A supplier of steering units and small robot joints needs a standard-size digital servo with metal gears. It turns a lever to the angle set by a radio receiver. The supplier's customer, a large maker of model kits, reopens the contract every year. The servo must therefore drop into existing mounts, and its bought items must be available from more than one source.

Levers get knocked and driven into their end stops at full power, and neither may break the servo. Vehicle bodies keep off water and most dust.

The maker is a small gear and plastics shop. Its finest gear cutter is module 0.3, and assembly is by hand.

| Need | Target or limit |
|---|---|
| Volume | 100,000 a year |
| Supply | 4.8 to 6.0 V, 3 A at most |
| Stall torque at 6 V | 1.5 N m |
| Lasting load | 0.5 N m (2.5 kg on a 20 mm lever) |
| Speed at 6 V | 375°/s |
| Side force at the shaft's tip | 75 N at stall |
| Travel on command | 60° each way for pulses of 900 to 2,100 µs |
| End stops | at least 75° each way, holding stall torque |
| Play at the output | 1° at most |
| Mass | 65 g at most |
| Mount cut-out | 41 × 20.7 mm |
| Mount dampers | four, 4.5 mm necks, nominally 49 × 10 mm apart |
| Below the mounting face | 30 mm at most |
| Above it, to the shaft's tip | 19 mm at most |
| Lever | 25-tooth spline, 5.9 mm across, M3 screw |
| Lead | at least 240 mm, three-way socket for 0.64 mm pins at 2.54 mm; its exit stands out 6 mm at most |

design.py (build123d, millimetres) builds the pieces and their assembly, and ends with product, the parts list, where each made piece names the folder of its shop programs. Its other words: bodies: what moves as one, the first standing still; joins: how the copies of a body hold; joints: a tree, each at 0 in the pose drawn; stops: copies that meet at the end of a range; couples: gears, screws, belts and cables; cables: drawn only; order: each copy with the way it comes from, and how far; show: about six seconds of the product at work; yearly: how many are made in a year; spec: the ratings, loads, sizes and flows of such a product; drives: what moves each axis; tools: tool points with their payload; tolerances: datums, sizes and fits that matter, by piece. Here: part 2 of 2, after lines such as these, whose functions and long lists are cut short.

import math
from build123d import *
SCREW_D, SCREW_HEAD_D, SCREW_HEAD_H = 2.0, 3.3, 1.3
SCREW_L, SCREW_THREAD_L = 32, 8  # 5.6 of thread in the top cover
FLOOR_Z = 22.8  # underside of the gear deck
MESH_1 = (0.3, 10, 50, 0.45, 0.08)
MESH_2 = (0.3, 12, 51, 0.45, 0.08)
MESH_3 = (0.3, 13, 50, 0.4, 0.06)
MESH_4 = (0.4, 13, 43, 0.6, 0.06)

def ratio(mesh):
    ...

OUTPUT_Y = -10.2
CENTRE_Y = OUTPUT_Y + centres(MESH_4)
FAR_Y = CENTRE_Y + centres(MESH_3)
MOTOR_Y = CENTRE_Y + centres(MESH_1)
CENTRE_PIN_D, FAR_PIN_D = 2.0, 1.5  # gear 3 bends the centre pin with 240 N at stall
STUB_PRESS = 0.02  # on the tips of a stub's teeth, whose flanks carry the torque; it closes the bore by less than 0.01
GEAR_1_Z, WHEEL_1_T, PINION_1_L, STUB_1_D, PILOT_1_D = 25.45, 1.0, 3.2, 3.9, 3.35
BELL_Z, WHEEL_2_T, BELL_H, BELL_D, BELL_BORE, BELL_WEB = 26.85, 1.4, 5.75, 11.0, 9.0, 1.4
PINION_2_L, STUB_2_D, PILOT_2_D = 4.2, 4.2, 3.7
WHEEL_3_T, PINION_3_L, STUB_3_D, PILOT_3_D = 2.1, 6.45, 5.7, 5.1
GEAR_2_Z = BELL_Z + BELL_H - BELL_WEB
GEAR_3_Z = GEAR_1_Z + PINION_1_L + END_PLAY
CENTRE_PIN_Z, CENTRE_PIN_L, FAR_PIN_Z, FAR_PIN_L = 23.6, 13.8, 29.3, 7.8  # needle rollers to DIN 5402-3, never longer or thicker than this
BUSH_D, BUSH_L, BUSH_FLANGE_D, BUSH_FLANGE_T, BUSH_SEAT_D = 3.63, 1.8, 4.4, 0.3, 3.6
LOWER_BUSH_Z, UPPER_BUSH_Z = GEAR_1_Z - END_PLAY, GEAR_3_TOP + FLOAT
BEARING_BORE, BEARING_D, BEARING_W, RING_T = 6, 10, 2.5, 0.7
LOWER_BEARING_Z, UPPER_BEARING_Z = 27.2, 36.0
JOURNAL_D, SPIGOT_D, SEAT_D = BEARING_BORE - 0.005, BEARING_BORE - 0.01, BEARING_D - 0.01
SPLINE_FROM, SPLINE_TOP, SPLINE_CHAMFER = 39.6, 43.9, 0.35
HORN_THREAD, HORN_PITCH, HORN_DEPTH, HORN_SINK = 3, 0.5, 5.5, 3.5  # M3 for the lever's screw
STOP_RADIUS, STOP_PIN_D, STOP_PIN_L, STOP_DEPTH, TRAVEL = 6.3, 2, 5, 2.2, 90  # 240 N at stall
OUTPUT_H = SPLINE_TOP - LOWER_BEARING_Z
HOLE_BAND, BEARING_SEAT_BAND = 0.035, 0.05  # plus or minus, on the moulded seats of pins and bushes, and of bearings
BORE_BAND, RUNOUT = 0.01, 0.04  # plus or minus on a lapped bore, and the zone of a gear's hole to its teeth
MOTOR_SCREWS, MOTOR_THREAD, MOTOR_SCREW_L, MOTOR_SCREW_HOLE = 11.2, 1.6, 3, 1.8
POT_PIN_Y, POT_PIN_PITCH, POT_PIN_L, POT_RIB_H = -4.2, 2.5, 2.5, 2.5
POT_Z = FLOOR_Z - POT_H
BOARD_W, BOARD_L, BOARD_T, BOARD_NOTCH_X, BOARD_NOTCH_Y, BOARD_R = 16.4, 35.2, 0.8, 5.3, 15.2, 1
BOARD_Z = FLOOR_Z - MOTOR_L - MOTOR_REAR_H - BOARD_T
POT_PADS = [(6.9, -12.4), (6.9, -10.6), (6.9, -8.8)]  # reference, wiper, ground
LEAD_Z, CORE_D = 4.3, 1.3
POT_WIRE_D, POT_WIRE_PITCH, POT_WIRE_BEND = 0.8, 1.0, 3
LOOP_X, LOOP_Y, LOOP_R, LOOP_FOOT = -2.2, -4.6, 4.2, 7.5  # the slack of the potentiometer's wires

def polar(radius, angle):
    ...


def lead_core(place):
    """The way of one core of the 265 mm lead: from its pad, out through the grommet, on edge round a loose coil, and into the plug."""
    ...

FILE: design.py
def potentiometer_wire(place):
    """One of three wires, 40 to 50 long: from its pin round a falling loop to its pad. They reach the board while it lies beside the case."""
    side, (pad_x, pad_y) = place - 1, POT_PADS[place]
    pin_x, pin_y, pin_z = -side * POT_PIN_PITCH, OUTPUT_Y + POT_PIN_Y, POT_Z - POT_PIN_L
    top, turns = pin_z - POT_WIRE_BEND, (0, 90, 180, 270)
    way = [([pin_x, pin_y, pin_z], [0, 0, -1]), ([pin_x, pin_y + POT_WIRE_BEND, top], [0, 1, 0])]
    for angle in turns:
        x, y = polar(LOOP_R - side * POT_WIRE_PITCH, angle)
        y += LOOP_Y if angle < turns[-1] else POT_PADS[1][1] + LOOP_R
        way.append(([LOOP_X + x, y, top + (LOOP_FOOT - top) * angle / turns[-1]], [*polar(1, angle + 90), -0.25 * (0 < angle < turns[-1])]))
    way += [([pad_x - POT_WIRE_BEND, pad_y, LOOP_FOOT], [1, 0, 0]), *(([pad_x, pad_y, z], [0, 0, -1]) for z in (LOOP_FOOT - POT_WIRE_BEND, BOARD_Z + BOARD_T))]
    return [["frame", point, heading] for point, heading in way]


def hinge(name, body, y, z):
    return {"name": name, "type": "hinge", "on": "frame", "moves": body, "at": [0, y, z], "axis": [0, 0, 1]}


def held(at, band):
    """A round feature, held to plus or minus the band."""
    return {"at": at, "size": [-band, band]}


MOTOR = "brushed DC motor 17 x 18, 6 V, 18700 rpm, 8.5 mN m and 2.97 A at stall"
POTENTIOMETER = "servo potentiometer 11 mm, 5k linear, 220 deg, shaft with two flats"
BEARING = "ball bearing MR106, 6 x 10 x 2.5"
PLUG = "JR servo plug, 3 way, 2.54 mm pitch, with crimp sockets, 3 A"
CASE = {"material": "PA6-GF30", "finish": "#2a3035 plastic"}
BRASS = {"material": "brass C360", "finish": "brass"}
HARDENED = {"material": "case-hardening steel 16MnCr5", "finish": "steel"}
PIN = {"material": "bearing steel 100Cr6, hardened to 60 HRC", "finish": "ground steel"}
GREASE = "synthetic lithium gear grease with PTFE, NLGI 2, safe on plastics"

product = {
    "name": "Standard digital metal-gear servo",
    "yearly": 100000,
    "pieces": {
        "Top cover": {"folder": "top_cover", **CASE},
        "Middle case": {"folder": "middle_case", **CASE},
        "Bottom cover": {"folder": "bottom_cover", **CASE},
        "Label": {"folder": "label", "material": "PET", "finish": "#2f86e8 plastic"},
        "Grommet": {"folder": "grommet", "material": "TPE", "finish": "black rubber"},
        "Output gear": {"folder": "output_gear", "material": "stainless steel 420", "finish": "stainless steel",
                        "threads": [{"male": False, "d": HORN_THREAD, "pitch": HORN_PITCH, "from": [0, 0, OUTPUT_H], "to": [0, 0, OUTPUT_H - HORN_DEPTH]}]},
        "Coupler": {"folder": "coupler", "material": "acetal (POM)", "finish": "white plastic"},
        "Motor pinion": {"folder": "motor_pinion", **BRASS},
        "Wheel 1": {"folder": "wheel_1", **BRASS},
        "Pinion 1": {"folder": "pinion_1", **HARDENED},
        "Wheel 2": {"folder": "wheel_2", **BRASS},
        "Pinion 2": {"folder": "pinion_2", **HARDENED},
        "Wheel 3": {"folder": "wheel_3", **HARDENED},
        "Pinion 3": {"folder": "pinion_3", **HARDENED},
        "Pin bush": {"folder": "pin_bush", **BRASS},
        "Control board": {"folder": "control_board", "material": "FR4", "finish": "green plastic"},
        "Motor": {"bought": MOTOR, "material": "steel", "finish": "zinc steel", "grams": 16.5,
                  "threads": [{"male": False, "d": MOTOR_THREAD, "pitch": 0.35, "from": [side * MOTOR_SCREWS / 2, 0, 0], "to": [side * MOTOR_SCREWS / 2, 0, -MOTOR_SCREW_L]} for side in (-1, 1)]},
        "Motor shaft": {"bought": MOTOR, "material": "steel", "finish": "steel", "grams": 0.3},
        "Potentiometer": {"bought": POTENTIOMETER, "material": "PBT", "finish": "black plastic", "grams": 1.1},
        "Potentiometer shaft": {"bought": POTENTIOMETER, "material": "PBT", "finish": "dark grey plastic", "grams": 0.2},
        "Bearing inner ring": {"bought": BEARING, "material": "bearing steel 100Cr6", "finish": "ground steel", "grams": 0.2},
        "Bearing outer ring": {"bought": BEARING, "material": "bearing steel 100Cr6", "finish": "ground steel", "grams": 0.4},
        "Centre pin": {"bought": "hardened needle roller 2 x 13.8 G2, DIN 5402-3", **PIN, "grams": 0.34},
        "Far pin": {"bought": "hardened needle roller 1.5 x 7.8 G2, DIN 5402-3", **PIN, "grams": 0.11},
        "Stop pin": {"bought": "slotted spring pin 2 x 5, ISO 8752", "material": "spring steel", "finish": "blackened steel", "grams": 0.08},
        "Case screw": {"bought": "thread-forming pan head screw 2 x 32, cross recess, head 3.3", "material": "steel", "finish": "blackened steel", "grams": 0.65,
                       "threads": [{"male": True, "d": SCREW_D, "pitch": -0.6, "from": [0, 0, SCREW_THREAD_L - SCREW_L], "to": [0, 0, -SCREW_L]}]},
        "Motor screw": {"bought": "ISO7045 M1.6x3"},
        "Potentiometer screw": {"bought": "TAPPING 1.7x5"},
        "Plug": {"bought": PLUG, "material": "PA66", "finish": "black plastic", "grams": 0.25},
        "Plug contact": {"bought": PLUG, "material": "brass", "finish": "gold", "grams": 0.06},
    },
    "bodies": {
        "frame": ["Middle case-1"],
        "output": ["Output gear-1", "Stop pin-1", "Coupler-1", "Potentiometer shaft-1", "Bearing outer ring-1", "Bearing inner ring-2"],
        "gear 3": ["Pinion 3-1", "Wheel 3-1"],
        "gear 2": ["Pinion 2-1", "Wheel 2-1"],
        "gear 1": ["Pinion 1-1", "Wheel 1-1"],
        "rotor": ["Motor shaft-1", "Motor pinion-1"],
    },
    "joins": [
        ["Motor pinion-1", "Motor shaft-1", "press"],
        *[[f"Pinion {n}-1", f"Wheel {n}-1", "press"] for n in (1, 2, 3)],
        ["Stop pin-1", "Output gear-1", "press"],
        ["Coupler-1", "Output gear-1", "press"],
        ["Bearing outer ring-1", "Output gear-1", "press"],
        ["Bearing outer ring-2", "Top cover-1", "press"],  # and shut in between the seat's floor and the output's collar
        ["Pin bush-1", "Middle case-1", "press"],
        ["Pin bush-2", "Top cover-1", "press"],
        ["Far pin-1", "Middle case-1", "press"],  # and shut in between two blind holes, as is the centre pin
        ["Control board-1", "Motor-1", "solder"],
        ["Label-1", "Top cover-1", "glue"],
    ],
    "tolerances": {
        "Middle case": {"features": [held([SPIGOT_D / 2, OUTPUT_Y, LOWER_BEARING_Z + BEARING_W / 2], BEARING_SEAT_BAND),
                                     held([0, CENTRE_Y, LOWER_BUSH_Z - BUSH_L / 2], HOLE_BAND), held([0, FAR_Y, FAR_PIN_Z + FAR_PIN_D / 2], HOLE_BAND)]},
        "Top cover": {"features": [held([0, OUTPUT_Y, UPPER_BEARING_Z + BEARING_W / 2], BEARING_SEAT_BAND),
                                   held([0, CENTRE_Y, UPPER_BUSH_Z + BUSH_L / 2], HOLE_BAND), held([0, FAR_Y, FAR_PIN_Z + FAR_PIN_L - FAR_PIN_D / 2], HOLE_BAND)]},
        # Each pinion and wheel is hobbed on an arbor in its hole.
        **{f"Pinion {n}": {"features": [{**held([0, 0, length / 2], BORE_BAND), "position": RUNOUT}]} for n, length in ((1, PINION_1_L), (2, PINION_2_L), (3, PINION_3_L))},
        **{f"Wheel {n}": {"features": [{"at": [(stub - STUB_PRESS) / 2, 0, z], "position": RUNOUT}]}
           for n, stub, z in ((1, STUB_1_D, WHEEL_1_T / 2), (2, STUB_2_D, BELL_H - BELL_WEB / 2), (3, STUB_3_D, WHEEL_3_T / 2))},
    },
    "joints": [
        {**hinge("output", "output", OUTPUT_Y, UPPER_BEARING_Z), "range": [-TRAVEL, TRAVEL]},
        hinge("gear 3", "gear 3", CENTRE_Y, GEAR_3_Z + PINION_3_L / 2),
        hinge("gear 2", "gear 2", FAR_Y, GEAR_2_Z + PINION_2_L / 2),
        hinge("gear 1", "gear 1", CENTRE_Y, GEAR_1_Z + PINION_1_L / 2),
        hinge("rotor", "rotor", MOTOR_Y, FLOOR_Z),
    ],
    "stops": [{"joint": "output", "at": end, "between": ["Stop pin-1", "Top cover-1"]} for end in (-TRAVEL, TRAVEL)],
    "couples": [  # 270 : 1 in all
        {"follows": "gear 3", "drive": "output", "ratio": -ratio(MESH_4), "between": ["Pinion 3-1", "Output gear-1"]},
        {"follows": "gear 2", "drive": "gear 3", "ratio": -ratio(MESH_3), "between": ["Pinion 2-1", "Wheel 3-1"]},
        {"follows": "gear 1", "drive": "gear 2", "ratio": -ratio(MESH_2), "between": ["Pinion 1-1", "Wheel 2-1"]},
        {"follows": "rotor", "drive": "gear 1", "ratio": -ratio(MESH_1), "between": ["Motor pinion-1", "Wheel 1-1"]},
    ],
    # At 6 V: 2.6 A pass lead and bridge at stall, so 7.44 mN m x 270 x 0.75 efficiency, greased, = 1.5 N m; 18700 rpm / 270 = 60 degrees in 0.14 s, before drag.
    # The command's 900 to 2100 us give 60 degrees each way, 30 short of the stops. Unpowered, the output can be turned back.
    "drives": [{"joint": "output", "by": ["Motor-1", "Motor shaft-1"], "rated": 0.5, "peak": 1.5, "speed": 375, "brake": False}],
    "tools": [{"on": "Output gear-1", "at": [0, OUTPUT_Y, SPLINE_TOP], "payload_kg": 2.5}],  # it hangs on the user's 20 mm lever, where it asks the rated torque; taken at the spline
    # Rails: VIN, 4.8 to 6 V and 2.81 A at most, comes from the receiver by the red and brown cores to J1; regulator U2 makes 3.3 V, 10 mA, from it.
    # Motor: H-bridge Q1 to Q4 on VIN (MOSFETs of 5.8 A or more; it drives or brakes), through its terminals in the board (M1).
    # Current limit: U1 reads the bridge's current over 10 milliohms, through an amplifier, and holds it to 2.8 A, and to 0.9 A in a lasting stall.
    # Command pulse: orange core to J1 and controller U1.
    # Potentiometer: 3.3 V, wiper to U1's converter, and ground, by three wires from RV1. There is no holding brake, fan or stop button.
    "cables": [
        *[{"d": CORE_D, "finish": f"{colour} plastic", "through": lead_core(place)} for place, colour in ((-1, "#f59a2e"), (0, "#e0242e"), (1, "#6b3328"))],
        *[{"d": POT_WIRE_D, "finish": f"{colour} plastic", "through": potentiometer_wire(place)} for place, colour in enumerate(("red", "white", "black"))],
    ],
    "order": [
        {"put": ["Middle case-1"]},
        {"put": ["Pin bush-1"], "from": [0, 0, 1], "travel": 12},
        {"put": ["Potentiometer-1", "Potentiometer shaft-1"], "from": [0, 0, -1], "travel": 30},  # with its three wires soldered on; they hang 30 out of the case
        {"put": ["Potentiometer screw-1"], "from": [0, 0, -1], "travel": 36},
        {"group": "motor", "steps": [{"put": ["Motor-1", "Motor shaft-1"]}, {"put": ["Motor pinion-1"], "from": [0, 0, 1], "travel": 6}]},
        {"put": ["@motor"], "from": [0, 0, -1], "travel": 32},
        {"put": ["Motor screw-1", "Motor screw-2"], "from": [0, 0, 1], "travel": 14},
        # The potentiometer's wires are soldered into the board beside the case, and fold into their loop as it goes onto the motor's terminals.
        {"put": ["Control board-1"], "from": [0, 0, -1], "travel": 42},  # it comes with its lead
        {"put": ["Grommet-1"], "from": [0, 0, -1], "travel": 48},
        # Grease, 0.4 g in all, goes on both pins, on each gear's teeth, bore and end faces, and into the coupler's slot.
        {"put": ["Centre pin-1", "Far pin-1"], "from": [0, 0, 1], "travel": 12, "grease": GREASE},
        {"group": "gear 1", "steps": [{"put": ["Wheel 1-1"]}, {"put": ["Pinion 1-1"], "from": [0, 0, 1], "travel": 4}]},
        {"put": ["@gear 1"], "from": [0, 0, 1], "travel": 26, "grease": GREASE},
        {"group": "gear 2", "steps": [{"put": ["Wheel 2-1"]}, {"put": ["Pinion 2-1"], "from": [0, 0, 1], "travel": 4}]},
        {"put": ["@gear 2"], "from": [0, 0, 1], "travel": 30, "grease": GREASE},
        {"group": "output", "steps": [
            {"put": ["Output gear-1"]},
            {"put": ["Stop pin-1"], "from": [0, 0, 1], "travel": 15},
            {"put": ["Coupler-1"], "from": [0, 0, -1], "travel": 8},
            {"put": ["Bearing outer ring-1", "Bearing inner ring-1"], "from": [0, 0, -1], "travel": 6}]},
        {"put": ["@output"], "from": [0, 0, 1], "travel": 32, "grease": GREASE},
        {"group": "gear 3", "steps": [{"put": ["Wheel 3-1"]}, {"put": ["Pinion 3-1"], "from": [0, 0, -1], "travel": 4}]},
        {"put": ["@gear 3"], "from": [0, 0, 1], "travel": 40, "grease": GREASE},
        {"group": "top", "steps": [
            {"put": ["Top cover-1"]},
            {"put": ["Pin bush-2"], "from": [0, 0, -1], "travel": 12},
            {"put": ["Bearing outer ring-2", "Bearing inner ring-2"], "from": [0, 0, -1], "travel": 14}]},
        {"put": ["@top"], "from": [0, 0, 1], "travel": 70},
        {"put": ["Bottom cover-1"], "from": [0, 0, -1], "travel": 58},
        {"put": [f"Case screw-{n}" for n in (1, 2, 3, 4)], "from": [0, 0, -1], "travel": 90},
        {"put": ["Label-1"], "from": [0, 0, 1], "travel": 78},
        {"put": ["Plug-1", "Plug contact-1", "Plug contact-2", "Plug contact-3"], "from": [0, 0, 1], "travel": 10},
    ],
    "show": [
        {"move": {"output": 60}, "seconds": 1},
        {"move": {"output": -60}, "seconds": 1.5},
        {"move": {"output": TRAVEL}, "seconds": 1.5},
        {"move": {"output": -TRAVEL}, "seconds": 1.5},
        {"move": {"output": 0}, "seconds": 1},
    ],
    "spec": {"grams": 55.6, "volts": 6, "watts": 17, "loads": [  # the stall torque, and its force at the end of a 20 mm lever
        {"joint": "output", "newton_metres": 1.5},
        {"on": "Output gear-1", "newtons": 75, "way": [1, 0, 0], "at": [0, OUTPUT_Y, SPLINE_TOP]}]},
}
